We supply robot arms to builders of production cells, who fit them with their own tools. Most of those tools lift heavy parts, and one customer cuts standing logs.
We need a floor-mounted six-axis industrial robot arm, without its control cabinet.

1. Carry 210 kg at a reach of 2.7 m, measured from the first axis to the wrist centre. The load's centre lies up to 200 mm in front of the tool face and 250 mm off its axis.
2. Turn at 100°/s or more on the three main axes and 150°/s or more on the wrist axes. Repeat a position within ±0.1 mm.
3. Work all round the base with no dead sector. The first three axes need mechanical limits beyond those of the control.
4. Hold the load when power fails.
5. Fit our floor plates: eight M24 anchors on a 936 mm circle, 9° either side of each diagonal, and two 20 mm pins on one diagonal of that circle. The tool face follows ISO 9409-1-125-6-M10.
6. Weigh no more than 1,400 kg and lift in one piece.
7. Run at up to 55 °C, protected to IP65, in sawdust.
8. Take 400 V drive power from the cabinet, with every cable connected at the base.
9. Come with a 230 V electric chainsaw that cuts through upright logs up to 400 mm thick.
10. Let a customer change the wrist on site and keep his programs. Cables inside the base must be changeable with the robot still anchored.
11. Volume is 1,000 a year. The arm should cost no more than €30,000 to make, without cabinet and saw.
12. Our maker machines castings, turns, and cuts and folds sheet. It can hob gear teeth but cannot grind them.

The designer's answer:

**What 210 kg asks of each joint**

The load weighs 2.06 kN. With the arm stretched out level, its centre lies up to 2.85 m from the shoulder, which makes 5.9 kN m. I estimate 5.1 kN m more for the arm's own weight, so the shoulder sees 11.0 kN m. The elbow sees 2.06 × 1.60 = 3.3 kN m plus about 1.0 of its own. At the bend axis the lever is √(0.43² + 0.25²) = 0.50 m, or 1.02 kN m. The flange axis carries 2.06 × 0.25 = 0.52 kN m.

**Six joints in series**

A motor at the shoulder could drive the elbow through a parallel rod. That would keep the elbow's motor and reducer, 81 kg, off the end of the link arm. But a rod has dead centres, and the elbow here swings 275°. It would also add a bearing at each end. I put the drive at the elbow and accept 81 × 9.81 × 1.25 = 1.0 kN m more at the shoulder.

The lengths are 350 mm to the shoulder, 1,250 to the elbow and 1,100 to the wrist centre. The forearm's axis lies 55 mm below the elbow, so the elbow's input gear can cross above the wrist shafts.

The cost aim asks for few kinds of drive. One type of motor, of 23 N m, serves all three main axes, and another, of 8 N m, all three wrist axes. Each drives a bought cycloidal reducer whose main bearings also carry the joint.

**A shoulder that one motor cannot hold**

Through 300:1 the main motor gives 23 × 300 = 6.9 kN m before losses, and about 5.8 while lifting. The stretched arm needs 11.0, so something must share the weight.

A steel spring would have to pull 18.9 kN with the arm upright and 23.9 kN with it level, over 250 mm. That is 20 N/mm, hence about 1,200 mm of deflection, which has no room behind the column. An oil cylinder with two nitrogen accumulators does it in a drum 300 mm across and about 630 long. With a 60 mm bore and a 40 mm rod, 152 bar acts on 1,571 mm² and pulls 23.9 kN. At an effective lever of 257 mm this takes off 6.1 kN m and leaves 4.9.

The worst place is elsewhere. With the link arm upright and the forearm level, the cylinder is just past its dead centre and adds 18.9 kN × 67 mm = 1.3 kN m to the elbow's 4.3. The shoulder then needs 5.6 kN m. Through 267:1 the motor would give only 5.2 while lifting, and lifting there without pause would exceed its continuous rating by about 8%. Hence the 300:1. Standing still, the load then takes 19 of the motor's 23 N m.

At 55 °C, gas set at 20 °C rises from 152 to about 170 bar. A bursting disc lets go at 230, below the 250 bar rating of the accumulators.

**Iron below, aluminium above**

Base, column and link arm are sand-cast in ductile iron. It is more than twice as stiff as aluminium for the same section, and most of its weight sits low. Weldments would need fixtures and long welding hours on every one of 1,000 arms. Forearm, wrist body and swivel housing are A356 aluminium, because their weight counts at the shoulder and the elbow. All are cored, then machined at their seats, faces and holes.

The link arm steps 160 mm outward between its two reducer faces. This leaves room for the elbow reducer while the forearm stays in the robot's middle plane.

**More than a full turn, with cables through the middle**

The first axis turns ±185°. Cables wound round the outside would catch, so they rise through a 90 mm sleeve in a hollow reducer. The motor therefore stands off centre and drives through 22 and 99 teeth of module 3. At 18 m/s the pair needs hard, ground teeth. The maker hobs them in 16MnCr5, and the flanks go out to a gear grinder.

A fixed stop cannot allow 370°. A loose ring with a finger is pushed round by a lug on the column until it meets one of two buffers. Shoulder and elbow turn less than a full circle and meet their buffers directly. All three stops act 1.5° beyond the control's limits.

**Wrist motors behind the elbow**

Three 10 kg motors at the wrist would add 30 × 9.81 × 1.1 = 320 N m at the elbow. Behind it, at about 0.35 m, they take off 100 N m. Belts and three concentric tubes bring the motion forward, and mitre gears and further belts in the fork take it to the last two axes.

The inner tube is 25 mm across with a 2 mm wall, and 738 mm long with its sockets. Its first whirling speed is (π²/0.738²) × 5,130 × 0.0082 = about 760 rad/s, or 7,300 rpm. It runs at 219/6 × 131 = 4,780 rpm, so it needs no steady bearing.

Rolling the wrist also turns the two inner tubes against their motors, and bending it turns the last axis's drive. The controller must correct for both.

**Changing the wrist without losing zero**

The tubes plug onto splined stubs, and sixteen M10 screws hold the wrist at its seam. The wrist comes off as one unit with its oil inside. Each axis has a sprung pin, which a gauge pushes into a notch at zero. The roll gauge stands on a bracket which a diamond dowel clocks to the forearm, so a new wrist returns to the same angle.

**Cables, hoses and the saw**

The cabinet's cables plug into a box at the rear of the base, and its earth conductor goes on a stud beside it. The cable loop lies on a pan and is reached through a hatch in the base's side. Two corrugated hoses then pass round the column and up the link arm to the elbow.

The saw bolts to a 10 mm bent plate, which an adapter joins to the tool face. A coiled lead, which draws out to 2,800 mm, feeds it from the elbow. At 2,200 W it takes 9.6 A of the 10 A supply.

**Order of assembly**

The first reducer goes into the column, and both are lowered onto the base and bolted from below. Link arm, counterbalance and forearm follow. The wrist is built and shimmed on a bench, then bolted on. Tubes, belts and wrist motors enter from behind the elbow, and the harness comes after them.

**Check against the brief**

- Reach: met, 350 + 1,250 + √(1,100² + 55²) = 2,701 mm.
- 210 kg: within continuous torque at the elbow (4.3 of 4.9 kN m) and the flange (0.52 of 0.8). Roll and bend take about 1.1 of 1.2, which is not yet proof: the wrist's own weight is still to be summed. At the shoulder, continuous lifting near upright takes 5.6 of 5.8; short moves have more than twice the 5.8. That is only 4% over an estimate, and hot gas, pulling 170/152 = 1.12 times as hard, can use it up. Such motors are usually rated at 40 °C, so at 55 the 5.8 shrinks too. The mean torque of a working cycle must be worked out; if it is too high, the shoulder needs a stronger motor. Motor heating, above all near upright at 55 °C, the tilting load on the reducers' bearings and the castings' stiffness are to be tested.
- Speed: met unloaded; the slowest main axis, the shoulder, turns at 5,100 / 300 × 6 = 102°/s for 100 asked, and the slowest wrist axis at 172°/s for 150. Reaching these speeds while lifting 210 kg is to be tested. Near upright that takes 5.6 × 1.78 = 10 kW at the joint, and with losses about 12 kW from a 7.2 kW motor, so its torque at 5,100 rpm must be checked first.
- Repeatability: to be tested. No axis has a second encoder at its output.
- All-round work: met, ±185°.
- Mechanical limits: provided; stopping from full speed is to be tested. With the arm stretched, the load alone brings ½ × 210 × 6.9² = 5.0 kJ to one 80 mm buffer of the first axis. Buffers and lugs must be calculated for this before the test.
- Holding without power: met with the counterbalance charged. The shoulder brake holds 43 × 300 = 12.9 kN m against about 5.6, the elbow's 43 × 252 = 10.8 against 4.3, and each wrist brake at least 13 × 131 = 1.7 against about 1.1 at most. With the gas lost the shoulder's faces about 11.0. The brake holds 17% more than that, and friction in the reducer helps it, but the 11.0 is an estimate, so this is to be tested.
- Floor and tool faces: met. Eight holes for M24 lie on a 936 mm circle, 9° either side of the diagonals, with two 20 mm pin holes on one diagonal. The tool face has six M10 on 125 mm, an 80 mm recess and a 10 mm pin hole.
- Mass: estimated at 1,190 kg. A rough sum of its pieces gives nearer 1,275. Both are under 1,400, but it must be weighed. Three lifting eyes are fitted. With the weight over the first axis, the front eye alone takes 1,275 × 435/835 = 664 kg, and an M16 eye is rated for only 500 at a 45° pull. All three are therefore M24, rated for 1,290, on bosses 54 mm across; lifting the arm by these is to be tested.
- IP65 and 55 °C: to be tested. Gaskets, capped gauges and fluoroelastomer shaft seals serve them. The saw's motor is vented and stays outside IP65. Does the buyer accept that, or want a sealed saw, which would be heavier and dearer?
- Supply at the base: met for continuous current, 20 A through 40 A contacts. At peak torque the main motors draw 52 A for a second; how warm the contacts get is to be tested.
- Logs: the bar is long enough, with 440 mm free for 400 mm of log; cutting is to be tested.
- Service: hatch and wrist seam provided; how well zero returns is to be tested.
- Cost: not costed; quotes for 1,000 a year must be set against the €30,000 before release. Shared motors, sand castings and bought reducers serve it.

**Open points**

- No saw is delivered before the buyer has answered the question about it.

design.py (build123d, millimetres) builds the pieces and their assembly, and ends with product, the parts list, where each made piece names the folder of its shop programs. Its other words: bodies: what moves as one, the first standing still; joins: how the copies of a body hold; joints: a tree, each at 0 in the pose drawn; after: joints that move first; lifts_off: kept on by its weight, or free to be pulled out; loops: pins that close a linkage; couples: gears, screws, belts and cables; followers: pushed along until they touch; springs: their two ends; order: each copy with the way it comes from, and how far; show: about six seconds of the product at work; stands: false if it is held, hung or bolted down; mounted: what a wall, door or bench holds; pushed: stays until it is moved on; yearly: how many are made in a year; spec: the ratings, loads, sizes and flows of such a product; drives: what moves each axis; tools: tool points with their payload; harnesses: wires and cables with their ends, holds and runs, cut to length. Part 1 of 6:

FILE: design.py
"""Six-axis industrial robot, 210 kg at 2.7 m, with a chainsaw at a log."""
import math
from bisect import bisect
from collections import defaultdict, namedtuple
from functools import cache
from itertools import accumulate

from build123d import *


# ---------------------------------------------------------------- skeleton and pose

SHOULDER_X, SHOULDER_Z = 350, 750
LINK_L, FOREARM_L, FOREARM_DROP, HAND_L = 1250, 1100, 55, 230
POSE = {"A1": 0, "A2": -32, "A3": 58, "A4": -69.1, "A5": 75.2, "A6": -67.9}
ZERO_POSE = {"A1": -20, "A2": -90, "A3": 0, "A4": 90, "A5": 0, "A6": 0}  # where each gauge pin finds its notch
RANGE = {"A1": (-185, 185), "A2": (-146, 0), "A3": (-120, 155), "A4": (-350, 350), "A5": (-125, 125), "A6": (-350, 350)}
STOCK = 4  # machining stock on castings
DRAFT = 1.5
X, Y, Z = Vector(1, 0, 0), Vector(0, 1, 0), Vector(0, 0, 1)
CENTRE = [(0, 0)]


def frame(origin, z, x):
    return Plane(origin, x_dir=x, z_dir=z).location


def polar(radius, angle):
    return radius * math.cos(math.radians(angle)), radius * math.sin(math.radians(angle))


def ring(circle, count, start=0.5):
    """Points on a bolt circle; start is in steps."""
    return [polar(circle / 2, 360 * (k + start) / count) for k in range(count)]


def grid(xs, ys):
    return [(x, y) for x in xs for y in ys]


SIDE = frame((0, 0, 0), -Y, X)  # sketches in x and z; heights run along -y

# Metric coarse threads: pitch, clearance hole, ISO 4762 head and key
PITCH = {3: 0.5, 4: 0.7, 5: 0.8, 6: 1, 8: 1.25, 10: 1.5, 12: 1.75, 16: 2, 20: 2.5, 24: 3}
CLEAR = {3: 3.4, 4: 4.5, 5: 5.5, 6: 6.6, 8: 9, 10: 11, 12: 13.5, 16: 17.5}
HEAD = {3: (5.5, 2.5), 4: (7, 3), 5: (8.5, 4), 6: (10, 5), 8: (13, 6), 10: (16, 8), 12: (18, 10), 16: (24, 14)}

# Machined features, each in the frame of its side, whose z points out of the metal
Skim = namedtuple("Skim", "name d z top core at", defaults=(0, CENTRE))  # a faced ring, open from d in to core
Pad = namedtuple("Pad", "name w h z top at", defaults=(CENTRE,))  # a faced rectangle
Seat = namedtuple("Seat", "name d z top core at lead", defaults=(0, CENTRE, 0))  # a bore with its floor at z, opened out from core
Spigot = namedtuple("Spigot", "name d z top outer")  # a register, cut in from outer
Mouth = namedtuple("Mouth", "name d z r at", defaults=(CENTRE,))  # the rounded edge of a bore
Holes = namedtuple("Holes", "name kind d z depth at pitch", defaults=(CENTRE, None))  # kind: drill, flat, tap or ream

# Mastering: on each axis a gauge pushes a cartridge's sprung pin onto the other link, where it sinks into a notch
ZERO_REACH, ZERO_GAP = 30, 2  # from the cartridge's seat, and from the tip of its pin at rest, to the notched face


def cartridge_hole(z, wall, at=CENTRE):
    return [Holes("gauge way", "drill", 11, z, wall + 1, at)] * (wall > 12) + [Holes("zero cartridge", "tap", 12, z, 11, at, 1)]


def notch(z, at=CENTRE):
    return Holes("zero notch", "drill", 8, z, 0.2, at)


# End stops: bought polyurethane buffers on a stud, met a little beyond the controller's range
Buffer = namedtuple("Buffer", "d length stud")
BUFFER, ELBOW_BUFFER, WRIST_BUFFER, STOP_MARGIN = Buffer(80, 80, 12), Buffer(60, 50, 10), Buffer(40, 12, 8), 1.5


def buffer_holes(seats, buffer):
    return [("buffer seat", seat, [Holes("buffer stud", "tap", buffer.stud, 0, buffer.stud + 3)]) for seat in seats]


# ---------------------------------------------------------------- bought drives

# Cycloidal reducers: z = 0 is the output face, the case's flange lies from z0 to z1
Reducer = namedtuple("Reducer", "flange body ring out length z0 z1 case_bolts case_m out_bolts out_m journal crank sun pin throw oil_ways cover_screws dowels", defaults=((), (), ()))
RING_PINS = 52
WRIST_BOLTS, WRIST_DOWEL = tuple(polar(61, post + side) for post in (60, 180, 300) for side in (-18, 0, 18)), (61, 0)
RV1 = Reducer(500, 440, 404, 360, 130, 55, 85, tuple(ring(470, 24)), 12, tuple(ring(300, 12)), 16, 116, 129, 124, 12, 2.8, [(0, 142)])
RV2 = Reducer(395, 345, 320, 286, 160, 55, 90, tuple(ring(370, 24)), 12, tuple(ring(236, 18)), 16, 24, 85.5, 25.33, 10, 2.4)
RV3 = Reducer(325, 284, 262, 232, 135, 50, 80, tuple(ring(305, 20)), 12, tuple(ring(186, 12)), 16, 20, 70, 24, 8, 2, ring(200, 2))
RV4 = Reducer(221, 184, 164, 150, 80, 20, 32, tuple(ring(204, 16)), 10, WRIST_BOLTS, 12, 35, 48, 34, 5, 1, cover_screws=ring(173, 8), dowels=[(0, 102)])
RV5 = RV4._replace(z0=64, z1=74, journal=20, sun=32, cover_screws=(), dowels=())
RV6 = Reducer(189, 156, 140, 126, 74, 46, 58, tuple(ring(173, 16)), 8, tuple(ring(104, 12)), 10, 20, 38.5, 22, 4, 0.8, dowels=[(0, 86.5)])
PILOT = 4  # depth of the recess that centres each reducer's output
GAUGE_DOWEL = (6, 10, 30)  # clocks a gauge bracket to the casting, through a clearance hole in the reducer's flange: diameter, depth in the casting, length

# Servo motors: z = 0 is the flange face, the shaft points to -z
Motor = namedtuple("Motor", "square corner spigot circle bolt flange frame length shaft shaft_l gap plug socket")
MAIN = Motor(192, 245, 180, 215, 12, 16, 176, 250, 32, 40, 96, (0, -1, 0), 40)
SMALL = Motor(126, 160, 110, 130, 8, 12, 120, 215, 24, 50, 64, (0, 0, -1), 23)

# Keys by shaft diameter, to DIN 6885-1, and to DIN 6885-3 on the hollow shafts; seat and way are the depths in shaft and hub
Key = namedtuple("Key", "w h length seat way")
KEYS = {**dict.fromkeys((14, 15), Key(5, 5, 20, 3, 2.3)), 24: Key(8, 7, 36, 4, 3.3), 28: Key(8, 5, 20, 3.1, 2), 32: Key(10, 8, 28, 5, 3.3), 50: Key(14, 6, 25, 4, 2.1)}
SET_SCREW = 4  # ISO 4026 M4 x 4, opposite the key in motor and tube pulleys, mitre gears, pinion and couplings
PRESS, SLIP, RING_FIT, K5 = 0.03, 0.03, 0.02, 0.012  # a hub's interference or play; what an N7 seat is under its bearing, and a k5 seat over it

# ---------------------------------------------------------------- base

FOOT_W, FOOT_R, ANCHOR_Z = 850, 505, 44
ANCHORS = [polar(468, corner + side) for corner in (45, 135, 225, 315) for side in (-9, 9)]
FLOOR_PINS = [polar(468, 45), polar(468, 225)]
BAND_Z0, BAND_Z1, BAND_R0, BAND_R1, BAND_T, BAND_HOLE, COLLAR_H = 100, 320, 418, 378, 1.5, 724, 22
BAND_GAP = 1  # under its edge, and between its two halves, which slide off sideways to bare the A1 stops and the oil drain
BAND_SCREWS = [frame((*p, BAND_Z0 + 11), (*p, 0), Z) for p in ring(2 * BAND_R0, 8)]
BAND = frame((0, 0, BAND_Z1), -Z, X)
A1_Z = 190  # output face of the first reducer
SLEEVE_D, SLEEVE_BORE, SLEEVE_Z0, SLEEVE_Z1 = 100, 90, 168, 392
BASE_PAD_X, BASE_WINDOW = -421, (150, 62, 52)  # window: width, height, its middle above the floor
BASE_UNDER, BASE_REAR = frame((0, 0, 0), -Z, X), frame((BASE_PAD_X, 0, 0), -X, -Y)
BASE_BOX_SCREWS = grid((-112, 112), (26, 78))
# Earth studs in the casting: one beside the connector box for the cabinet's 16 mm2 conductor, one inside it for the earth bar
EARTH_STUDS, EARTH_STUD = {"outer": (-180, 32), "inner": (104, 52)}, (40, 12)  # length, and how deep it is screwed in
# A hatch in the far side, through which the cable loop is inspected, cleaned, unclipped and drawn with the robot anchored
HATCH, HATCH_WINDOW, HATCH_SCREWS = frame((0, -BASE_PAD_X, 0), Y, -X), (200, 68, 51), grid((-118, 118), (22, 64))
HATCH_COVER = [(-130, 8), (-130, 76), (-96, 94), (96, 94), (130, 76), (130, 8)]
PAN_D, PAN_Z, PAN_SCREWS = 780, 11, ring(752, 4)  # the pan on which the cable loop lies
LOOP_CLIP, LOOP_CLIP_X, LOOP_CLIP_Y = (44, 3, 17, 36), (-35, 35), 310  # two clips behind the hatch: bore, wall, width, and from the bore to the screw
LOOP_CLIPS = [Pos(x, LOOP_CLIP_Y, PAN_Z) for x in LOOP_CLIP_X]
LOOP_CLIP_SCREWS = grid(LOOP_CLIP_X, [LOOP_CLIP_Y + LOOP_CLIP[3]])
PAN_HOLES = [*[(CLEAR[6], p) for p in PAN_SCREWS], *[(8.7, p) for p in LOOP_CLIP_SCREWS], *[(12, p) for p in ring(60, 3)]]  # screws, clinch nuts, and drains under the sleeve
BASE_BOLT_Z, BASE_DRAINS = 163, ring(660, 6)
# Trailing stop: a lug under the column picks up the finger of a loose ring and pushes it against a buffer, so that A1 turns more than once round
STOP_RING, RING_PLAY, STOP_RING_Z, FINGER_R, FINGER_HALF = (510, 430, 20), 1, 174, 378, 9  # outside, register, thickness; half angle
A1_LUG = [(STOP_RING_Z + 2, 262, 294, 10), (276, 259, 297, 10.8), (290, 250, 297.5, 11.2), (328, 246, 299, 12)]  # height, radii, half angle
RING_SWING, A1_BUFFER_R, A1_BUFFER_Z = RANGE["A1"][1] + STOP_MARGIN + FINGER_HALF + A1_LUG[0][3] - 180, 338, STOP_RING_Z + STOP_RING[2] / 2
A1_STOPS = {s: Rot(0, 0, 180 + s * (RING_SWING + FINGER_HALF)) for s in (-1, 1)}
A1_BUFFERS = [place * frame((A1_BUFFER_R, s * BUFFER.length, A1_BUFFER_Z), (0, *polar(1, 90 + s * (90 - DRAFT))), X) for s, place in A1_STOPS.items()]
A1_ABUTMENT = [(118, 293, 382, [(352, 160), (272, 262), (225, 225), (262, 160)]), (246, 297, 378, [(360, 120), (338, 146), (276, 140), (284, 114)])]  # height, its face from and to, the outline behind
NOTCH_POST_H, A1_ZERO_R, A1_NOTCH_ANGLE, A1_ZERO_Z = 72, 332, 234, 344
A1_NOTCH, A1_POST_Z = polar(A1_ZERO_R, A1_NOTCH_ANGLE), A1_ZERO_Z - ZERO_REACH - NOTCH_POST_H
DRAIN, DRAIN_PIPE = frame((0, 262, 158), Y, X), (16, 9, -13, 140)  # the first reducer's oil drain: pipe, bore and ends
BASE_CUTS = [
    ("underside", BASE_UNDER, [Holes("drain holes", "drill", 8, -100, 30, BASE_DRAINS)]),
    ("underside", BASE_UNDER, [
        Skim("floor face", 1020, 0, STOCK, 790),
        Holes("bolt seats", "flat", 28, -158, BASE_BOLT_Z - 158, RV1.out_bolts),
        Seat("cable way", SLEEVE_BORE, -SLEEVE_Z0 - 2, -158, 76),
        Mouth("cable way", SLEEVE_BORE, -158, 8),
        Holes("pan screws", "tap", 6, -PAN_Z, 12, PAN_SCREWS),
        Holes("locating pins", "ream", 20, 0, 72, FLOOR_PINS)]),
    ("top", Pos(), [
        Skim("pedestal", 450, A1_Z + PILOT, A1_Z + PILOT + STOCK, 76),
        Seat("reducer pilot", RV1.out, A1_Z, A1_Z + PILOT, 76, lead=0.8),
        Seat("sleeve seat", SLEEVE_D, SLEEVE_Z0, A1_Z, 76, lead=0.8),
        Spigot("stop ring seat", STOP_RING[1], STOP_RING_Z, A1_Z + PILOT, STOP_RING[1] + 40),
        Seat("notch post seat", 34, A1_POST_Z, A1_POST_Z + STOCK, 0, [A1_NOTCH]),
        Holes("notch post", "tap", 12, A1_POST_Z, 18, [A1_NOTCH]),
        Holes("oil drain", "drill", 11, A1_Z, A1_Z - DRAIN.position.Z + 3, RV1.oil_ways),
        Spigot("band collar", 2 * BAND_R0 - 0.6, BAND_Z0, BAND_Z0 + COLLAR_H + 2, 2 * BAND_R0 + 30),
        Holes("reducer bolts", "drill", CLEAR[16], A1_Z, 32, RV1.out_bolts),
        Seat("anchor seats", 52, ANCHOR_Z, 79, 0, ANCHORS),
        Holes("M24 anchors", "drill", 25, ANCHOR_Z, ANCHOR_Z + 1, ANCHORS)]),
    ("rear", BASE_REAR, [
        Holes("connector box", "tap", 6, 0, 12, BASE_BOX_SCREWS),
        Holes("earth studs", "tap", 8, 0, EARTH_STUD[1] + 2, list(EARTH_STUDS.values()))]),
    ("hatch", HATCH, [Holes("cover screws", "tap", 6, 0, 12, HATCH_SCREWS)]),
    *[("collar", place, [Holes("band screw", "tap", 6, 0, 12)]) for place in BAND_SCREWS],
    ("drain", DRAIN, [Holes("oil drain", "drill", 11, 1, 123), Holes("drain pipe", "tap", DRAIN_PIPE[0], 1, 17, CENTRE, 1.5)]),
    *buffer_holes(A1_BUFFERS, BUFFER)]
BAND_CUTS = [("collar", BAND.inverse() * place, [Holes("screw", "flat", CLEAR[6] + 1, BAND_T, 4)]) for place in BAND_SCREWS[4:]]

# ---------------------------------------------------------------- column

PLATE_R, PLATE_Z0, PLATE_Z1, HUB_Z, ROOF_Z = 385, 326, 345, 388, 364
# The input pair runs at up to 18 m/s and 780 MPa: case-hardened, 60 HRC. Its flanks go to a gear grinder for grade 6, and stand here as hobbed
A1_MODULE, PINION_TEETH, GEAR_TEETH, GEAR_Z, GEAR_W = 3, 22, 99, 330, 26
GEAR_BOLTS, BACKLASH = ring(140, 8), 0.05
MOTOR1_ANGLE, MOTOR1_Z = 140, 392
MOTOR1_AT = polar(A1_MODULE * (PINION_TEETH + GEAR_TEETH) / 2, MOTOR1_ANGLE)
MOTOR1 = Pos(*MOTOR1_AT, MOTOR1_Z) * Rot(0, 0, MOTOR1_ANGLE - 90)
A2_Y, MOTOR2_Y = -40, 162  # output face of the second reducer; its motor's seat
CHEEK_Y = A2_Y + RV2.z1
CHEEK_R, CHEEK_FOOT, CHEEK_FOOT_R = 232, (205, 400), 122
CHEEK = [(56, 12), (72, 1), (140, 0), (200, 12), (232, 27), (245, 38)]  # y, inset of the outline
CHEEK_POCKET = [(165, 22), (200, 29), (232, 44), (262, 62)]
# The wall that sweeps from the cheek round the first motor to the inner ear: x, y, height
BOWL = [(290, 180, 962), (160, 192, 978), (50, 228, 965), (-60, 274, 925), (-170, 286, 865), (-272, 226, 790), (-338, 128, 722), (-378, 56, 684), (-420, 22, 664)]
BOWL_WINDOW = (22, 462, 124, 170)  # x, z, width, height
TRUNNION_X, TRUNNION_Z, BALANCER_Y = -435, 614, -170
EAR_IN, EAR_MIDDLE, EAR_OUT = 162, 190, 215  # from the counterbalance's middle plane
LEVER_R, LEVER_ANGLE, LEVER_Y = 260, 110, -134
A2_STOP_R, A2_STOP_Y, A2_LUG_T, A2_LUG_TIP = 272, 20, 60, 56  # the link arm's lug swings between two buffers on the cheek
A2_STOPS = {s: Rot(0, 0, s * STOP_MARGIN - end) for s, end in zip((1, -1), RANGE["A2"])}
A2_ABUTMENT = [(190, 0), (316, 0), (316, 30), (140, 90)]  # radius, and depth behind the buffer's seat
EAR_T, EAR_RIBS = 38, [((-236, -352), (-130, -170)), ((-340, -356), (-190, -120)), ((-446, -356), (-215, -60)), ((-446, -356), (-446, 16))]
A2_ZERO_R, A2_ZERO_Y = 230, CHEEK_Y - NOTCH_POST_H - ZERO_REACH
HOSE_D, HOSE_PITCH, CLAMP_H, CLAMP_W = 42.5, 78, 35, 44  # corrugated conduit NW 36
CLAMP_SCREWS = [(-11, 0), (11, 0)]
HOSE_R, HOSE_Z, HOSE_ANGLES, BRACKET_T, BRACKET_BEND, BRACKET_R, BRACKET_TOP = 448, 408, (58, 4, -34), 8, 12, 358, 30
BRACKET_HOLES = [(Rot(0, 0, a) * Pos(BRACKET_R, y)).position for a in HOSE_ANGLES for y in (-16, 16)]
COLUMN_POSTS = [(24, 170), (104, -110)]
COLUMN_PLUGS, COLUMN_ZERO = [(170, -95), (-150, -120)], polar(A1_ZERO_R, A1_NOTCH_ANGLE - ZERO_POSE["A1"])
TRUNNION_SCREWS, RDC_SCREWS = ring(60, 3, 0), grid((5, 95), (-160, -105))
COLUMN_UNDER, ROOF_UNDER = frame((0, 0, A1_Z + RV1.z1), -Z, X), A1_Z + RV1.z1 - ROOF_Z
COLUMN_A2, MOTOR2 = frame((SHOULDER_X, CHEEK_Y, SHOULDER_Z), -Y, X), frame((SHOULDER_X, MOTOR2_Y, SHOULDER_Z), Y, -X)
EARS = [frame((TRUNNION_X, BALANCER_Y + s * EAR_OUT, TRUNNION_Z), Y * s, X * -s) for s in (-1, 1)]
CHEEK_PLUGS, A2_NOTCH = [(0, -122), (0, 122)], polar(A2_ZERO_R, 180 - ZERO_POSE["A2"])
A2_BUFFERS = [COLUMN_A2 * place * frame((A2_STOP_R, s * (A2_LUG_T / 2 + BUFFER.length), CHEEK_Y - A2_STOP_Y), Y * -s, X) for s, place in A2_STOPS.items()]


def motor_seat(motor):
    return [Seat("motor spigot", motor.spigot, -5, 0, 0, lead=0.8), Seat("shaft seal", 72, -13, -5, 0, lead=0.8),
            Holes("motor screws", "tap", motor.bolt, 0, 20, ring(motor.circle, 4))]


EAR_CUTS = [Seat("pin seat", 86, 0, 12), Seat("trunnion bore", 40, EAR_IN - EAR_OUT - 2, 0, lead=0.8), Holes("pin screws", "tap", 8, 0, 18, TRUNNION_SCREWS)]
PLATE_TAPS = [(p.X, p.Y) for p in BRACKET_HOLES] + [polar(356, a) for a in (-96, 100)]
CHEEK_VENTS, BOWL_VENTS = grid((200, 270), (430, 490)), grid((-150, -80), (520, 780))  # x, z
PLATE_DRAINS = [polar(356, a) for a in (-84, -72, -60, -48, 70, 80, 90, 112)]
EYEBOLTS = [*[(TRUNNION_X, BALANCER_Y + s * EAR_MIDDLE, 700) for s in (-1, 1)], (400, 120, 1016)]  # the front one stands high, to keep its thread out of the reducer's oil
COLUMN_CUTS = [
    ("underside", COLUMN_UNDER, [Holes("hose brackets", "tap", 8, A1_Z + RV1.z1 - PLATE_Z0, 22, [(x, -y) for x, y in PLATE_TAPS])]),
    ("turntable", Pos(), [Holes("drain holes", "drill", 8, PLATE_Z1, 22, PLATE_DRAINS)]),
    ("walls", SIDE, [Holes("vents", "drill", 8, -52, 24, CHEEK_VENTS), Holes("vents", "drill", 8, -258, 44, BOWL_VENTS)]),
    ("underside", COLUMN_UNDER, [
        Skim("reducer face", 507, 0, STOCK, 424),
        Seat("reducer bore", RV1.body, -44, 0, RV1.body - 12, lead=1),
        Seat("sleeve way", SLEEVE_D + 4, ROOF_UNDER + ROOF_Z - HUB_Z - 1, ROOF_UNDER, 90),
        Seat("sleeve seal", 120, ROOF_UNDER - 12, ROOF_UNDER, SLEEVE_D + 4, lead=0.8),
        Holes("reducer screws", "tap", 12, 0, 24, RV1.case_bolts)]),
    ("top", Pos(), [
        Seat("motor face", 250, MOTOR1_Z, MOTOR1_Z + STOCK, 0, [MOTOR1_AT]),
        Seat("motor spigot", MAIN.spigot, MOTOR1_Z - 5, MOTOR1_Z, 0, [MOTOR1_AT], 0.8),
        Seat("pinion way", 78, ROOF_Z - 6, MOTOR1_Z - 5, 0, [MOTOR1_AT]),
        Holes("motor screws", "tap", 12, MOTOR1_Z, 18, [tuple((MOTOR1 * Pos(p)).position)[:2] for p in ring(MAIN.circle, 4)]),
        Holes("cartridge seat", "flat", 28, A1_ZERO_Z + STOCK, STOCK, [COLUMN_ZERO]),
        Holes("plug and post seats", "flat", 26, HUB_Z, 2, COLUMN_POSTS[1:] + COLUMN_PLUGS + COLUMN_POSTS[:1]),
        Holes("oil plugs", "tap", 18, HUB_Z - 2, 26, COLUMN_PLUGS, 1.5),
        Holes("cable posts", "tap", 8, HUB_Z - 2, 12, COLUMN_POSTS),
        *cartridge_hole(A1_ZERO_Z, A1_ZERO_Z - PLATE_Z0, [COLUMN_ZERO]),
        *[Holes("eyebolt", "tap", 24, z, 39, [(x, y)]) for x, y, z in EYEBOLTS]]),
    ("shoulder", COLUMN_A2, [
        Skim("reducer face", 452, 0, STOCK, 310),
        Seat("reducer bore", RV2.body, -48, 0, RV2.body - 12, lead=1),
        Holes("reducer screws", "tap", 12, 0, 24, RV2.case_bolts),
        Seat("notch post seat", 44, 0, STOCK, 0, [A2_NOTCH]),
        Holes("notch post", "tap", 12, 0, 18, [A2_NOTCH])]),
    ("outer ear", EARS[0], [*EAR_CUTS, Pad("resolver box pad", 150, 110, 0, STOCK, [(50, -132)]), Holes("resolver box", "tap", 6, 0, 12, RDC_SCREWS)]),
    ("motor pocket", MOTOR2, [
        Seat("motor face", 280, 0, STOCK), *motor_seat(MAIN), Seat("input way", 54, -33, -13),
        Holes("oil plugs", "tap", 18, 0, 35, CHEEK_PLUGS, 1.5)]),
    ("inner ear", EARS[1], EAR_CUTS),
    *buffer_holes(A2_BUFFERS, BUFFER)]

# ---------------------------------------------------------------- link arm: x from A2 to A3

A3_Y = -200  # output face of the third reducer
LINK = [(-208, -130, -52, -208, 208, 4.5, 0), (30, -232, -52, -206, 206, 4.5, 0), (190, -284, -60, -182, 182, 4, 0), (400, -312, -98, -154, 152, 3.6, 0),
        (600, -337, -140, -138, 134, 3.4, 0), (800, -361, -182, -128, 124, 3.4, 0), (980, -384, -208, -126, 124, 3.6, 0), (1090, -388, -212, -132, 132, 4, 0),
        (1225, -342, -212, -146, 146, 4.5, 0), (1397, -268, -212, -147, 147, 4.5, 0)]
LINK_WALL = 11
FOOT_CUP, HEAD_CUP = (145, -78), (120, -234)  # radius and floor of the cups that hold the bolt rings
LEVER_AT, LEVER_FLOOR_Y, LEVER_SCREW_Y = polar(LEVER_R, LEVER_ANGLE), -62, -50
STOP_R, STOP_PIN_D, A3_LUG_Y = 215, 50, -182  # the elbow's stop pin, and the face of the forearm's lug
A3_ZERO_R, A3_NOTCH_ANGLE, A3_ZERO_Y = 190, -70, A3_LUG_Y - ZERO_REACH
A3_ZERO = polar(A3_ZERO_R, A3_NOTCH_ANGLE - ZERO_POSE["A3"])
LINK_ZEROS = {"A2": (-A2_ZERO_R, 0, -A2_ZERO_Y), "A3": (LINK_L + A3_ZERO[0], A3_ZERO[1], -A3_ZERO_Y)}
ELBOW_PLUGS = [(LINK_L + x, y) for x, y in RV3.oil_ways]  # filler and drain, with the link arm level
LINK_FOOT, LINK_HEAD = frame((0, A2_Y, 0), Y, X), frame((LINK_L, A3_Y, 0), Y, X)
LINK_PAD_LEAN = 7.4
LINK_PADS, LINK_PAD_X = Pos(300, -309, 0) * Rot(0, 0, -LINK_PAD_LEAN) * Rot(-DRAFT, 0, 0) * SIDE, (-30, 250)
LINK_TOP_PAD = (943, -396)  # the hoses pass it unclamped, so that they follow the whole range of A3
LINK_HOSE_Z = 46
FOOT_BOLT_Y, HEAD_BOLT_Y = -75, -230
LINK_VENTS = [(x + u, 14) for x in (340, 546, LINK_TOP_PAD[0]) for u in (-12, 12)]  # under the hoses
LINK_CUTS = [
    ("outer wall", SIDE, [Holes("core vents", "drill", 8, 312 + (x - 268) * 0.13, 60, [(x, z)]) for x, z in LINK_VENTS]),
    ("inner wall", LINK_FOOT, [Holes("core vents", "drill", 8, -20 - (x - 268) * 0.2, 50, [(x, -z)]) for x, z in LINK_VENTS]),
    ("shoulder hub", LINK_FOOT, [
        Pad("lug tip", 70, 66, A2_LUG_TIP - A2_Y, A2_LUG_TIP - A2_Y + 6, [(A2_STOP_R, 0)]),
        Skim("hub face", 384, PILOT, PILOT + 6, 0, [(26, 0)]),
        Skim("lever", 300, PILOT, PILOT + 6, 0, [(-44, -150)]),
        Skim("gauge ear", 130, PILOT, PILOT + 6, 0, [(40 - A2_ZERO_R, 0)]),
        Seat("reducer pilot", RV2.out, 0, PILOT, lead=0.8),
        Holes("reducer bolts", "drill", CLEAR[16], 0, 40, RV2.out_bolts),
        Holes("lever screw seat", "flat", 20, PILOT, A2_Y + PILOT - LEVER_SCREW_Y, [(LEVER_AT[0], -LEVER_AT[1])]),
        Holes("lever screw", "drill", CLEAR[12], LEVER_SCREW_Y - A2_Y, LEVER_SCREW_Y - LEVER_FLOOR_Y + 1, [(LEVER_AT[0], -LEVER_AT[1])]),
        Holes("oil plug", "tap", 18, 0, 42, CENTRE, 1.5)]),
    ("elbow hub", LINK_HEAD, [
        Skim("hub face", 330, PILOT, PILOT + 6),
        Skim("stop ear", 250, PILOT, PILOT + 6, 0, [(0, -170)]),
        Skim("gauge ear", 150, PILOT, PILOT + 6, 0, [(0.8 * A3_ZERO[0], -0.8 * A3_ZERO[1])]),
        Seat("reducer pilot", RV3.out, 0, PILOT, lead=0.8),
        Holes("reducer bolts", "drill", CLEAR[16], 0, 36, RV3.out_bolts),
        Seat("stop pin bore", STOP_PIN_D, -52, PILOT, 0, [(0, -STOP_R)], 0.8),
        Holes("oil plug", "tap", 18, 0, 38, CENTRE, 1.5)]),
    ("cups", SIDE, [
        Holes("shoulder bolt seats", "flat", 26, -FOOT_CUP[1], FOOT_BOLT_Y - FOOT_CUP[1], [*RV2.out_bolts, (0, 0)]),
        Holes("elbow bolt seats", "flat", 26, -HEAD_CUP[1], HEAD_BOLT_Y - HEAD_CUP[1], [(LINK_L + x, y) for x, y in (*RV3.out_bolts, (0, 0))]),
        Holes("plug seats", "flat", 20, -HEAD_CUP[1], HEAD_BOLT_Y - HEAD_CUP[1], ELBOW_PLUGS),
        Holes("oil ways", "drill", 9, -HEAD_BOLT_Y, A3_Y - HEAD_BOLT_Y + 1, ELBOW_PLUGS),
        Holes("filler and drain", "tap", 10, -HEAD_BOLT_Y, 10, ELBOW_PLUGS, 1),
        *[f for x, y, z in LINK_ZEROS.values() for f in (Holes("cartridge seat", "flat", 26, z + 6, 6, [(x, y)]), *cartridge_hole(z, 16, [(x, y)]))],
        Holes("lever face", "flat", 58, -LEVER_Y + 8, 8, [LEVER_AT]),
        Seat("lever pin bore", 40, -LEVER_FLOOR_Y, -LEVER_Y, 0, [LEVER_AT], 0.8)]),
    ("clamp pads", LINK_PADS, [
        Holes("clamp screws", "tap", 8, 0, 12, [(x + u, LINK_HOSE_Z) for x in LINK_PAD_X for u, _ in CLAMP_SCREWS])])]

# ---------------------------------------------------------------- forearm: x from A3 toward the wrist

SEAM_X, TAIL_X, MOTOR3_Y = 700, -175, 118
# x, underside, top, and half width to each side
FOREARM = [(-166, -268, 160, -66, 66, 6, 0), (-110, -266, 170, -70, 70, 5, 0), (0, -246, 174, -88, 88, 3.6, 0), (150, -204, 140, -116, 116, 2.6, 0),
           (330, -181, 98, -122, 122, 2.1, 0), (520, -175, 72, -119, 119, 2, 0), (690, -172, 62, -117, 117, 2, 0)]
FOREARM_ROOM = [(-250, -238, 128, -52, 52, 5, 0), (-110, -238, 130, -52, 52, 5, 0), (0, -226, 150, -52, 52, 5, 0), (140, -186, 122, -53, 53, 4, 0),
                (230, -178, 102, -98, 98, 2.4, 0), (340, -169, 84, -110, 110, 2.1, 0), (520, -164, 61, -108, 108, 2, 0), (615, -160, 52, -105, 105, 2, 0),
                (672, -143, 33, -88, 88, 2, 0), (780, -143, 33, -88, 88, 2, 0)]
SEAM_D = 236
A3_LUG = (270 - RANGE["A3"][0] - 360 + STOP_MARGIN, 270 - RANGE["A3"][1] - STOP_MARGIN)  # where the stop pin stands at each end, below the x axis
A3_LUG_R, A3_FLANK, A3_STOP_Y = 256, STOP_PIN_D / 2 + ELBOW_BUFFER.length, -150
A3_BUFFERS = [SIDE * Rot(0, 0, -angle) * frame((STOP_R, s * A3_FLANK, -A3_STOP_Y), (0, *polar(1, 90 + s * (90 - DRAFT))), X) for angle, s in zip(A3_LUG, (-1, 1))]
BELT_PITCH, BELT_W, BELT_BACK, BELT_TOOTH, PULLEY_W = 5, 25, 1.5, 1.2, 28  # AT5 belts
Belt = namedtuple("Belt", "driver driven centres length")
BELTS = {"Motor": Belt(30, 60, 148.1, 525), "A5": Belt(60, 60, 261.5, 825), "A6": Belt(48, 48, 194, 630)}
HOUSING_L, HOUSING_W, HOUSING_RIM = 460, 176, 74  # the belt housing behind the elbow; its screws stand on the rim
HOUSING_SCREWS, HOUSING_DOWELS = grid((-148, 0, 148), (-HOUSING_RIM, HOUSING_RIM)), [(60, HOUSING_RIM), (-60, -HOUSING_RIM)]
BRIDGE_X, BRIDGE_SCREWS = (-155, -133), ring(92, 2, 0.25)  # carries the outer drive tube's bearing
FOREARM_A3, MOTOR3 = frame((0, A3_Y + RV3.z1, 0), -Y, X), frame((0, MOTOR3_Y, 0), Y, X)
FOREARM_FRONT, FOREARM_TAIL = frame((SEAM_X, 0, -FOREARM_DROP), X, Z), frame((TAIL_X, 0, -FOREARM_DROP), -X, Z)
ELBOW_CLAMP, FOREARM_PAD_Z = (440, -400, 186), 90
FOREARM_PAD_SCREWS, FOREARM_POSTS, A3_NOTCH = grid((ELBOW_CLAMP[0] - 16, ELBOW_CLAMP[0] + 16), (-18, 18)), [(200, 134)], polar(A3_ZERO_R, A3_NOTCH_ANGLE)
LUG_FACE = A3_Y + RV3.z1 - A3_LUG_Y
TAIL_POST = frame((-126, 60, 118), Y, X)
TAIL_POST_AT = (MOTOR3.inverse() * TAIL_POST).position
FOREARM_CUTS = [
    ("elbow", FOREARM_A3, [
        Skim("lug face", 240, LUG_FACE, LUG_FACE + STOCK, 0, [polar(STOP_R, A3_NOTCH_ANGLE)]),
        Seat("reducer face", 334, 0, STOCK, 270),
        Seat("reducer bore", RV3.body, -58, 0, RV3.body - 14, lead=1),
        Seat("shaft seal", 72, -72, -58, lead=0.8), Seat("input way", 54, -84, -72),
        Holes("reducer screws", "tap", 12, 0, 24, RV3.case_bolts),
        notch(LUG_FACE, [A3_NOTCH])]),
    ("motor seat", MOTOR3, [
        Skim("motor face", 256, 0, 12, 140), Seat("motor spigot", MAIN.spigot, -5, 0, 150, lead=0.8), motor_seat(MAIN)[2],
        Holes("post seat", "flat", 26, TAIL_POST_AT.Z + 10, 10, [tuple(TAIL_POST_AT)[:2]]),
        Holes("cable post", "tap", 8, TAIL_POST_AT.Z, 12, [tuple(TAIL_POST_AT)[:2]])]),
    ("front", FOREARM_FRONT, [Skim("wrist face", 260, 0, 6, 160)]),
    ("tail", FOREARM_TAIL, [
        Pad("belt housing face", HOUSING_L + 30, HOUSING_W + 20, 0, 6),
        Holes("belt housing screws", "tap", 8, 0, 18, HOUSING_SCREWS),
        Holes("dowels", "ream", 8, 0, 12, HOUSING_DOWELS),
        Seat("bridge face", 116, TAIL_X - BRIDGE_X[0], 0, 62),
        Seat("tube way", 70, TAIL_X - BRIDGE_X[1] - 1, TAIL_X - BRIDGE_X[0], 62),
        Seat("tube bearing", 80 - RING_FIT, TAIL_X - BRIDGE_X[0] - 13, TAIL_X - BRIDGE_X[0], 70, lead=0.6),
        Holes("bearing screws", "tap", 6, TAIL_X - BRIDGE_X[0], 13, BRIDGE_SCREWS)]),
    ("front, standing on the faced tail", FOREARM_FRONT, [
        Seat("reducer bore", RV4.body, -56, 0, 170, lead=0.8),
        Holes("gauge dowel", "ream", GAUGE_DOWEL[0], 0, GAUGE_DOWEL[1] + 1, [(x, -y) for x, y in RV4.dowels]),
        Holes("wrist screws", "tap", 10, 0, 26, RV4.case_bolts)]),
    ("top", Pos(), [
        Holes("bracket screws", "tap", 8, FOREARM_PAD_Z, 26, FOREARM_PAD_SCREWS),
        *[Holes("cable post", "tap", 8, z, 12, [(x, 0)]) for x, z in FOREARM_POSTS]]),
    *buffer_holes(A3_BUFFERS, ELBOW_BUFFER)]

# ---------------------------------------------------------------- belt housing: origin on the roll axis at the forearm's tail, x up, z to the rear

# The pulleys sit on the motors' own shafts. The two outer motors stand on slides, which jack screws draw outward to tension the belts
PULLEY_X, PULLEY_GAP = {"A4": -193, "A5": -231}, SMALL.shaft_l - PULLEY_W  # the pulleys' rear faces along the forearm, and their distance from the motor's flange
SLIDE, SLIDE_TRAVEL, SLIDE_SIDE = (SMALL.square, 170, 10), 6, {"A4": 1, "A5": -1}
SLIDE_Z = {axis: TAIL_X - x + PULLEY_GAP - SLIDE[2] for axis, x in PULLEY_X.items()}
SLIDES = {axis: Rot(0, 0, 90 - 90 * s) * Pos(BELTS["Motor"].centres, 0, SLIDE_Z[axis]) for axis, s in SLIDE_SIDE.items()}
SLIDE_SCREWS, JACK_SCREWS = grid((-45, 45), (-HOUSING_RIM, HOUSING_RIM)), [(-60, 0), (60, 0)]
HOUSING_H, HOUSING_WALL, HOUSING_SEAT, HOUSING_BEARING_Z = 82, 9, 20, 66.4
SLIDE_BED, JACK_X = (70, 216), 226  # from and to; the outer face of the jack screws' lug
JACKS = {axis: frame((s * JACK_X, 0, SLIDE_Z[axis] + SLIDE[2] / 2), X * s, Y) for axis, s in SLIDE_SIDE.items()}
PORT_SIDE, PORTS = frame((0, 3.5 - HOUSING_W / 2, 0), -Y, X), [(45, 17), (-75, 42)]  # through which each belt is plucked and its note measured
BELT_HOUSING_CUTS = [
    ("joint face", frame((0, 0, 0), -Z, X), [Pad("joint face", HOUSING_L + 10, HOUSING_W + 10, 0, 3), Holes("dowels", "ream", 8, 0, 12, [(x, -y) for x, y in HOUSING_DOWELS])]),
    ("motor side", Pos(), [
        Pad("motor face", 2 * SLIDE_BED[0], HOUSING_W + 10, HOUSING_H, HOUSING_H + 3),
        *[Pad("slide bed", SLIDE_BED[1] - SLIDE_BED[0], HOUSING_W + 10, SLIDE_Z[axis], SLIDE_Z[axis] + 3, [(s * sum(SLIDE_BED) / 2, 0)]) for axis, s in SLIDE_SIDE.items()],
        *[Pad("jack screw face", 64, HOUSING_W + 10, SLIDE_Z[axis] - 2, SLIDE_Z[axis] + 14, [(s * (JACK_X + 32), 0)]) for axis, s in SLIDE_SIDE.items()],
        *[Seat("pulley way", 68, SLIDE_Z[axis] - HOUSING_WALL - 1, SLIDE_Z[axis], 0, [(s * BELTS["Motor"].centres, 0)]) for axis, s in SLIDE_SIDE.items()],
        Seat("motor spigot", SMALL.spigot, HOUSING_H - 4, HOUSING_H, lead=0.6),
        Seat("journal way", 60, SLIDE_Z["A5"] - HOUSING_WALL - 1, HOUSING_H - 4),
        Seat("tube bearing", 68 - RING_FIT, HOUSING_BEARING_Z, HOUSING_H - 4, 60, lead=0.6),
        Holes("motor screws", "tap", 8, HOUSING_H, 16, ring(SMALL.circle, 4)),
        *[Holes("slide screws", "tap", 8, SLIDE_Z[axis], 17, [(s * BELTS["Motor"].centres + u, v) for u, v in SLIDE_SCREWS]) for axis, s in SLIDE_SIDE.items()],
        Holes("head seats", "flat", 14.5, HOUSING_H, HOUSING_H - HOUSING_SEAT, HOUSING_SCREWS),
        Holes("screws", "drill", CLEAR[8], HOUSING_SEAT, HOUSING_SEAT + 1, HOUSING_SCREWS)]),
    ("port side", PORT_SIDE, [Holes("plug seats", "flat", 30, 4, 4, PORTS), Holes("ports", "drill", 23.5, 0, 25, PORTS), Holes("plugs", "tap", 25, 0, 13, PORTS, 1.5)]),
    *[("end", place, [Holes("jack screws", "drill", CLEAR[6], 0, 11, JACK_SCREWS)]) for place in JACKS.values()]]
SLIDE_CUTS = [("face", Pos(), [Holes("motor screws", "tap", 8, SLIDE[2], SLIDE[2] + 3, ring(SMALL.circle, 4))]),
              ("edge", frame((SLIDE[0] / 2, 0, SLIDE[2] / 2), X, Y), [Holes("jack screws", "tap", 6, 0, 17, JACK_SCREWS)])]
SLIDE_HOLES = [(SMALL.spigot + 0.5, (0, 0)), *[((CLEAR[8] + 2 * SLIDE_TRAVEL, CLEAR[8], 4), p) for p in SLIDE_SCREWS]]

# ---------------------------------------------------------------- wrist: origin at its centre, x along A4, y along A5

A4_X, A5_Y, FLANGE_T = SEAM_X - FOREARM_L + RV4.z1, 54, 20  # output faces of the roll and bend reducers
A6_X = HAND_L - FLANGE_T
CROSS5_X, CROSS6_X = -BELTS["A5"].centres, -BELTS["A6"].centres
# The deep prong holds the bend reducer, the slim one only the belt of A6. floor, cover: how far out the pocket's floor and the cover's face lie
Prong = namedtuple("Prong", "side r tail_x tail_r floor cover shafts idler_x")
PRONGS = {"A5": Prong(1, 126, -261, 72, A5_Y + RV5.z0, 159, [CROSS5_X], -150), "A6": Prong(-1, 98, -235, 66, 112, 125, [CROSS6_X, 0], -97)}
COVERS = {axis: frame((0, p.side * p.cover, 0), Y * p.side, X) for axis, p in PRONGS.items()}
PULLEY_Y = {axis: p.cover - 4 for axis, p in PRONGS.items()}
# Every pulley is shrunk on warm, 0.02 tight, over its key. In the wrist, an end screw also clamps it against a ring on the bearing
PULLEY_FIT, PULLEY_RING, END_WASHER, END_SCREW = 0.02, 1, (22, 3.5), (5, 16)
SHAFT_END = {axis: y + PULLEY_W - 0.5 for axis, y in PULLEY_Y.items()}
PRONG_RIM, SLOT_Y, COVER_H = 13, 98, 36
NECK = [(-384, -91, 91, -91, 91, 2, 0), (-340, -91.5, 91.5, -91, 91, 2, 0), (-285, -106, 128, -91, 91, 2.4, 0), (-220, -112, 144, -90, 90, 2.8, 0), (-140, -110, 138, -82, 82, 3, 0)]
SLOT = [(160, 150), (-241, 150), (-137, 22), (-137, -22), (-241, -150), (160, -150)]  # the room in which the swivel housing swings
GEAR_ROOM = [(-298, 50), (-198, 62), (-156, 14), (-156, -14), (-198, -62), (-298, -50)]
SWIVEL_R, SWIVEL_Y = 103, 95
# At each end of A5 the swivel housing's barrel meets a buffer, which is sunk into the fork's flank; a boss keeps its thread out of the oil
A5_STOP_R, BUFFER_POCKET, BUFFER_BOSS = 132, [(0, 0), (24, 0), (36, 15), (0, 15)], [(0, -22), (18, -22), (36, -4), (0, -4)]
A5_BUFFERS = [Rot(0, end + s * STOP_MARGIN, 0) * frame((A5_STOP_R, 0, -s * (RV6.flange / 2 + WRIST_BUFFER.length)), Z * s, X) for end, s in zip(RANGE["A5"], (-1, 1))]
MITRE_MODULE, MITRE_TEETH, MITRE_FACE, MITRE_SPIRAL, MITRE_BACK, MITRE_FRONT = 2, 28, 10, 20, 46, 22  # back and front: from the apex
MITRE_KEY, MITRE_SCREW = (MITRE_FRONT + MITRE_BACK) / 2, 40
# Each mitre gear is set to its mounting distance within 0.05, by backlash and contact pattern: by a pack of shim rings behind it (1.5 to 2.5),
# or by a shim under its cartridge's flange that is ground to measure (0.55 to 1.45)
GEAR_SHIM, CARTRIDGE_SHIM = 2, 1
CARTRIDGE_D, CARTRIDGE_FLANGE, CARTRIDGE_SCREWS, CARTRIDGE_Z, CARTRIDGE_SEAT = 60, 86, ring(73, 4), MITRE_BACK + 1, 3
SHIM_HOLES = [(CARTRIDGE_D + 0.6, (0, 0)), *[(CLEAR[5], p) for p in CARTRIDGE_SCREWS]]
APEX_Z = {"A5": A4_X - CROSS5_X, "A6": A4_X - CROSS6_X}  # rearward from the roll reducer's output face
STUB_BEARING_Z = APEX_Z["A5"] + MITRE_BACK + GEAR_SHIM + 2
IDLER_D, IDLER_THROW, IDLER_SEAT, IDLER_Z = 40, 8, 21, -5  # eccentric belt tensioners, below the cover's face
A5_ZERO = (112, 0)
Gauge = namedtuple("Gauge", "reducer notch_r height")  # an angle on the reducer's flange, which holds a cartridge at this height
GAUGES, GAUGE_ANGLE = {"A4": Gauge(RV4, 93, 30), "A6": Gauge(RV6, 80, 50)}, (40, 58, 8, 10)  # foot, width, wall, and the leg above the cartridge
A4_NOTCH = (A4_X - RV4.z0 + GAUGES["A4"].height, 0)


def cover_screws(axis):
    p = PRONGS[axis]
    flank = 90 + math.degrees(math.asin((p.r - p.tail_r) / -p.tail_x))
    nose, tail = Vector(polar(p.r - 7, flank)), Vector(p.tail_x, 0) + Vector(polar(p.tail_r - 7, flank))
    half = [Vector(polar(p.r - 7, a)) for a in (20, 59)] + [nose + (tail - nose) * (k / 3) for k in range(4)] + [Vector(p.tail_x, 0) + Vector(polar(p.tail_r - 7, 152))]
    return [(v.X, s * v.Y) for v in half for s in (-1, 1)]


def cover_face(axis, stock):
    return Pad("joint face", 490, 2 * PRONGS[axis].r + 24, 0, stock, [(-103, 0)])


def tip_radius(teeth):
    return teeth * BELT_PITCH / (2 * math.pi) - 0.6


def idler_screw(axis):
    """The roller runs inside the loop; at half its throw it lifts the span until the belt is taut."""
    belt, x = BELTS[axis], PRONGS[axis].idler_x
    slack = belt.length - 2 * belt.centres - belt.driver * BELT_PITCH
    lift = math.sqrt(2 * slack * -x * (belt.centres + x) / belt.centres)
    return x - IDLER_THROW, round(tip_radius(belt.driver) + lift - BELT_TOOTH - IDLER_D / 2, 1)


def prong_cuts(axis):
    shafts, floor = PRONGS[axis].shafts, PRONGS[axis].floor - CARTRIDGE_SHIM - PRONGS[axis].cover
    return [cover_face(axis, STOCK), Holes("cover screws", "tap", 5, 0, 11, cover_screws(axis)),
            Seat("tensioner boss", 36, IDLER_Z, IDLER_Z + STOCK, 0, [idler_screw(axis)]), Holes("tensioner screw", "tap", 8, IDLER_Z, 16, [idler_screw(axis)]),
            Seat("cartridge faces", CARTRIDGE_FLANGE + 2, floor, floor + CARTRIDGE_SHIM + STOCK, 44, [(x, 0) for x in shafts]),
            *[Seat("cartridge bore", CARTRIDGE_D, floor - (26 if x else 16), floor, 44, [(x, 0)], 0.6) for x in shafts],
            Holes("cartridge screws", "tap", 5, floor, 16, [(x + u, v) for x in shafts for u, v in CARTRIDGE_SCREWS])]


def output_seat(core=0):
    """Where a wrist reducer's output is centred, bolted and dowelled."""
    return [Seat("reducer pilot", RV4.out, 0, PILOT, core, lead=0.6), Holes("reducer bolts", "tap", 12, 0, 31, WRIST_BOLTS), Holes("dowel", "ream", 10, 0, 13, [WRIST_DOWEL])]


def end_thread(z):
    return [("end", Pos(), [Holes("end screw", "tap", END_SCREW[0], z, END_SCREW[1] - 1)])]


def gauge_screws(rv):
    return [rv.case_bolts[0], rv.case_bolts[-1]]


def gauge_dowel(rv):
    return rv.dowels[0][1], 0


def gauge_cuts(gauge):
    """Origin at the angle's heel; the foot runs along x, toward the reducer's axis."""
    axis, wall = gauge.notch_r + ZERO_REACH, GAUGE_ANGLE[2]
    return [("foot", frame((axis, 0, 0), -Z, -X), [Holes("screws", "drill", CLEAR[gauge.reducer.case_m], 0, wall + 1, gauge_screws(gauge.reducer)),
                                                   Holes("dowel", "ream", GAUGE_DOWEL[0], 0, wall + 1, [gauge_dowel(gauge.reducer)])]),
            ("leg", frame((0, 0, gauge.height), -X, Z), cartridge_hole(0, wall))]


WRIST_REAR, WRIST_PLUG_X, WRIST_PLUG_Z = frame((A4_X, 0, 0), -X, Y), -222, 86
WRIST_UNDER = frame((0, 0, 0), -Z, X)
WRIST_CUTS = [
    ("bend side", COVERS["A5"], [
        *prong_cuts("A5"),
        Seat("reducer face", RV5.flange + 2, PRONGS["A5"].floor - PRONGS["A5"].cover, 0, 172),
        Seat("reducer bore", RV5.body, SLOT_Y - PRONGS["A5"].cover - 2, PRONGS["A5"].floor - PRONGS["A5"].cover, 172, lead=0.6),
        Holes("reducer screws", "tap", 10, PRONGS["A5"].floor - PRONGS["A5"].cover, 23, RV5.case_bolts)]),
    ("flange side", COVERS["A6"], [*prong_cuts("A6"), *cartridge_hole(0, PRONGS["A6"].cover - SLOT_Y, [A5_ZERO])]),
    ("rear", WRIST_REAR, [
        Skim("neck", 210, PILOT, PILOT + 6), *output_seat(50),
        Seat("gear way", 61, STUB_BEARING_Z - 14, 0, 50),
        Seat("stub bearing", 68, STUB_BEARING_Z, 0, 61, lead=0.6)]),
    ("underside", WRIST_UNDER, [
        Holes("plug seat", "flat", 26, WRIST_PLUG_Z + 8, 8, [(WRIST_PLUG_X, 0)]),
        Holes("notch boss", "flat", 26, GAUGES["A4"].notch_r + 3, 3, [A4_NOTCH]),
        Holes("oil way", "drill", 16.5, WRIST_PLUG_Z, 32, [(WRIST_PLUG_X, 0)]),
        Holes("oil plug", "tap", 18, WRIST_PLUG_Z, 15, [(WRIST_PLUG_X, 0)], 1.5),
        notch(GAUGES["A4"].notch_r, [A4_NOTCH])]),
    *buffer_holes(A5_BUFFERS, WRIST_BUFFER)]
COVER_SEAT = 8  # under the screw heads
COVER_CUTS = {axis: [
    ("joint face", frame((0, 0, 0), -Z, X), [cover_face(axis, 3)]),
    ("outside", Pos(), [Holes("head seats", "flat", 10, COVER_H, COVER_H - COVER_SEAT, cover_screws(axis))]),
    ("seats", Pos(), [Holes("screws", "drill", CLEAR[5], COVER_SEAT, COVER_SEAT + 1, cover_screws(axis))])] for axis in PRONGS}
SWIVEL_FRONT, SWIVEL_A5, SWIVEL_A6 = frame((A6_X - RV6.z1, 0, 0), X, Y), frame((0, A5_Y, 0), Y, X), frame((0, -SWIVEL_Y, 0), -Y, X)
SWIVEL_PLUG, INPUT_BEARING_X = frame((3 - SWIVEL_R, -30, 0), -X, Y), 60
# The input bearing takes the mitre gear's thrust: a circlip holds its inner ring, and three washers its outer ring
INPUT_FACE, INPUT_SCREWS = INPUT_BEARING_X + 17 - SWIVEL_FRONT.position.X, ring(84, 3)
# Two sunk washers hold the support bearing's outer ring; its inner ring is free to follow along the cartridge
SUPPORT_FACE, SUPPORT_SCREWS = -END_WASHER[1], ring(106, 2)

SUPPORT_Z = SUPPORT_FACE - 18
SWIVEL_SEAL_Z = SUPPORT_Z - 9
SWIVEL_CUTS = [
    ("front", SWIVEL_FRONT, [
        Skim("reducer face", 230, 0, 7, 40),
        Seat("reducer bore", RV6.body, -17, 0, 136, lead=0.6),
        Seat("bearing face", 104, INPUT_FACE, -47, 50),
        Seat("gear way", 62, -116, INPUT_FACE, 50),
        Seat("input bearing", 72 - RING_FIT, INPUT_BEARING_X - A6_X + RV6.z1, INPUT_FACE, 62, lead=0.6),
        Holes("bearing screws", "tap", 6, INPUT_FACE, 13, INPUT_SCREWS),
        Holes("gauge dowel", "ream", GAUGE_DOWEL[0], 0, GAUGE_DOWEL[1] + 1, [gauge_dowel(RV6)]),
        Holes("reducer screws", "tap", 8, 0, 21, RV6.case_bolts)]),
    ("bend side", SWIVEL_A5, [
        Skim("side", 230, SWIVEL_Y - A5_Y, SWIVEL_Y - A5_Y + 7),
        Seat("skirt bore", RV5.body + 6, PILOT, SWIVEL_Y - A5_Y), *output_seat()]),
    ("flange side", SWIVEL_A6, [
        Skim("side", 268, 0, 7, 50),
        Holes("washer seats", "flat", END_WASHER[0] + 2, 0, END_WASHER[1], SUPPORT_SCREWS),
        Holes("bearing screws", "tap", END_SCREW[0], SUPPORT_FACE, END_SCREW[1] - 1, SUPPORT_SCREWS),
        Seat("support bearing", 95 - RING_FIT, SUPPORT_Z, 0, 56, lead=0.6),
        Seat("oil seal", 80, SWIVEL_SEAL_Z, SUPPORT_Z, 56, lead=0.6),
        notch(0, [A5_ZERO])]),
    ("back", SWIVEL_PLUG, [Holes("plug seat", "flat", 26, 4, 4), Holes("oil plug", "tap", 18, 0, 15, CENTRE, 1.5)])]

# Drive tubes, one inside the other, each free between its ends. They plug onto splined stubs of the wrist, which so comes off at its seam.
# A ground pilot in each socket's mouth carries the tube, so that the case-hardened teeth, packed with MoS2 paste, only drive.
# Each tube is straightened after welding, ground at its pilots and seats in one holding, and balanced to G 6.3.
# Diameter, teeth of the spline, the stub's shoulder behind the roll reducer's output face, the tube's rear end along the forearm, and the pilot
Drive = namedtuple("Drive", "d teeth shoulder x0 pilot")
DRIVES = {"A4": Drive(50, 68, 116, -120, 42.6), "A5": Drive(35, 44, 156, -170, 28), "A6": Drive(25, 22, 196, -140, 15)}
TUBE_WALL, SPLINE_MODULE, SPLINE_NECK, SPLINE_L, SOCKET_L, SOCKET_LAP, SPIGOT_L, PILOT_PLAY = 2, 0.6, 8, 20, 52, 10, 8, 0.02
TUBE_SEAT = {axis: drive.d - 2 * TUBE_WALL + 0.4 for axis, drive in DRIVES.items()}  # the tubes' ends are sized for the spigots
SOCKET_X = {axis: FOREARM_L + A4_X - drive.shoulder + SOCKET_LAP for axis, drive in DRIVES.items()}  # the sockets' mouths
STUB_END = {axis: drive.shoulder + SPLINE_NECK + SPLINE_L for axis, drive in DRIVES.items()}


def spline_d(axis, modules=2):
    """Over the tips of a stub's teeth, or so many modules over their pitch circle."""
    return round(SPLINE_MODULE * (DRIVES[axis].teeth + modules), 2)


def splined(axis, shoulder):
    """The hob's run-out, and the blank of the teeth."""
    return [(spline_d(axis, -3), shoulder + SPLINE_NECK), (spline_d(axis), shoulder + SPLINE_NECK + SPLINE_L)]


def weld_end(axis, seam):
    """The tube's diameter up to the seam, and the spigot that centres it."""
    return [(DRIVES[axis].d, seam), (TUBE_SEAT[axis] + PRESS, seam + SPIGOT_L)]


# ---------------------------------------------------------------- turned pieces: start, then (diameter, end) outside and inside

Turned = namedtuple("Turned", "start outer inner edge", defaults=((), 0.5))
CLIP_GROOVE = 1.7  # narrower grooves take circlips
SLEEVE = Turned(SLEEVE_Z0, [(SLEEVE_D + 2 * PRESS, A1_Z), (SLEEVE_D, SLEEVE_Z1)], [(SLEEVE_BORE, SLEEVE_Z1)], 1)
CENTRE_GEAR = Turned(0, [(A1_MODULE * (GEAR_TEETH + 2), GEAR_W)], [(116, GEAR_W)])
CENTRE_GEAR_CUTS = [Holes("head seats", "flat", 14.5, GEAR_W, 9, GEAR_BOLTS), Holes("screws", "drill", CLEAR[8], GEAR_W - 9, GEAR_W - 8, GEAR_BOLTS), Holes("oil holes", "flat", 50, GEAR_W, GEAR_W + 0.5, ring(214, 8, 0))]
PINION = Turned(0, [(A1_MODULE * (PINION_TEETH + 2), GEAR_W + 2), (52, 56)], [(MAIN.shaft - PRESS, 56)])
INPUT_HOUSING = Turned(RV4.length - 3, [(RV4.ring - 0.05, RV4.length), (RV4.body - 2, RV4.length + 8), (86, 103)], [(64, 82), (72 - RING_FIT, 103)])
INPUT_HOUSING_CUTS = [Holes("screws", "drill", CLEAR[5], RV4.length + 8, 9, RV4.cover_screws)]
LID_Z, LID_TOP, LID_PLUG = 85, PULLEY_Y["A5"] - A5_Y - 1, (0, -68)
REDUCER_LID = Turned(RV5.z1, [(RV5.flange, LID_Z), (50, LID_TOP)], [(RV5.body, RV5.length + 0.2), (22, 81.5), (30, LID_TOP - 11), (35 - RING_FIT, LID_TOP)], 0.4)
REDUCER_LID_CUTS = [Holes("screws", "drill", CLEAR[10], LID_Z, 12, RV5.case_bolts), Holes("oil plug", "tap", 10, LID_Z, 7, [LID_PLUG], 1)]
CARTRIDGES = {axis: Turned(CARTRIDGE_Z, [(CARTRIDGE_D - 0.02, PRONGS[axis].floor), (CARTRIDGE_FLANGE, PRONGS[axis].floor + 8), *[(46, y - 1)] * (axis == "A5")],
                           [(35 - RING_FIT, CARTRIDGE_Z + 11), (26, y - 20), (30, y - 12), (35 - RING_FIT, y - 1)]) for axis, y in PULLEY_Y.items()}
CARTRIDGE_CUTS = {axis: [Holes("head seats", "flat", 10, p.floor + 8, 8 - CARTRIDGE_SEAT, CARTRIDGE_SCREWS),
                         Holes("screws", "drill", CLEAR[5], p.floor + CARTRIDGE_SEAT, CARTRIDGE_SEAT + 1, CARTRIDGE_SCREWS)] for axis, p in PRONGS.items()}
CROSS_SHAFTS = {axis: Turned(MITRE_FRONT, [(15, CARTRIDGE_Z + 11), (20, y - 12), (15, SHAFT_END[axis])]) for axis, y in PULLEY_Y.items()}
CROSS_KEYS = {axis: (MITRE_KEY, y + PULLEY_W / 2) for axis, y in PULLEY_Y.items()}
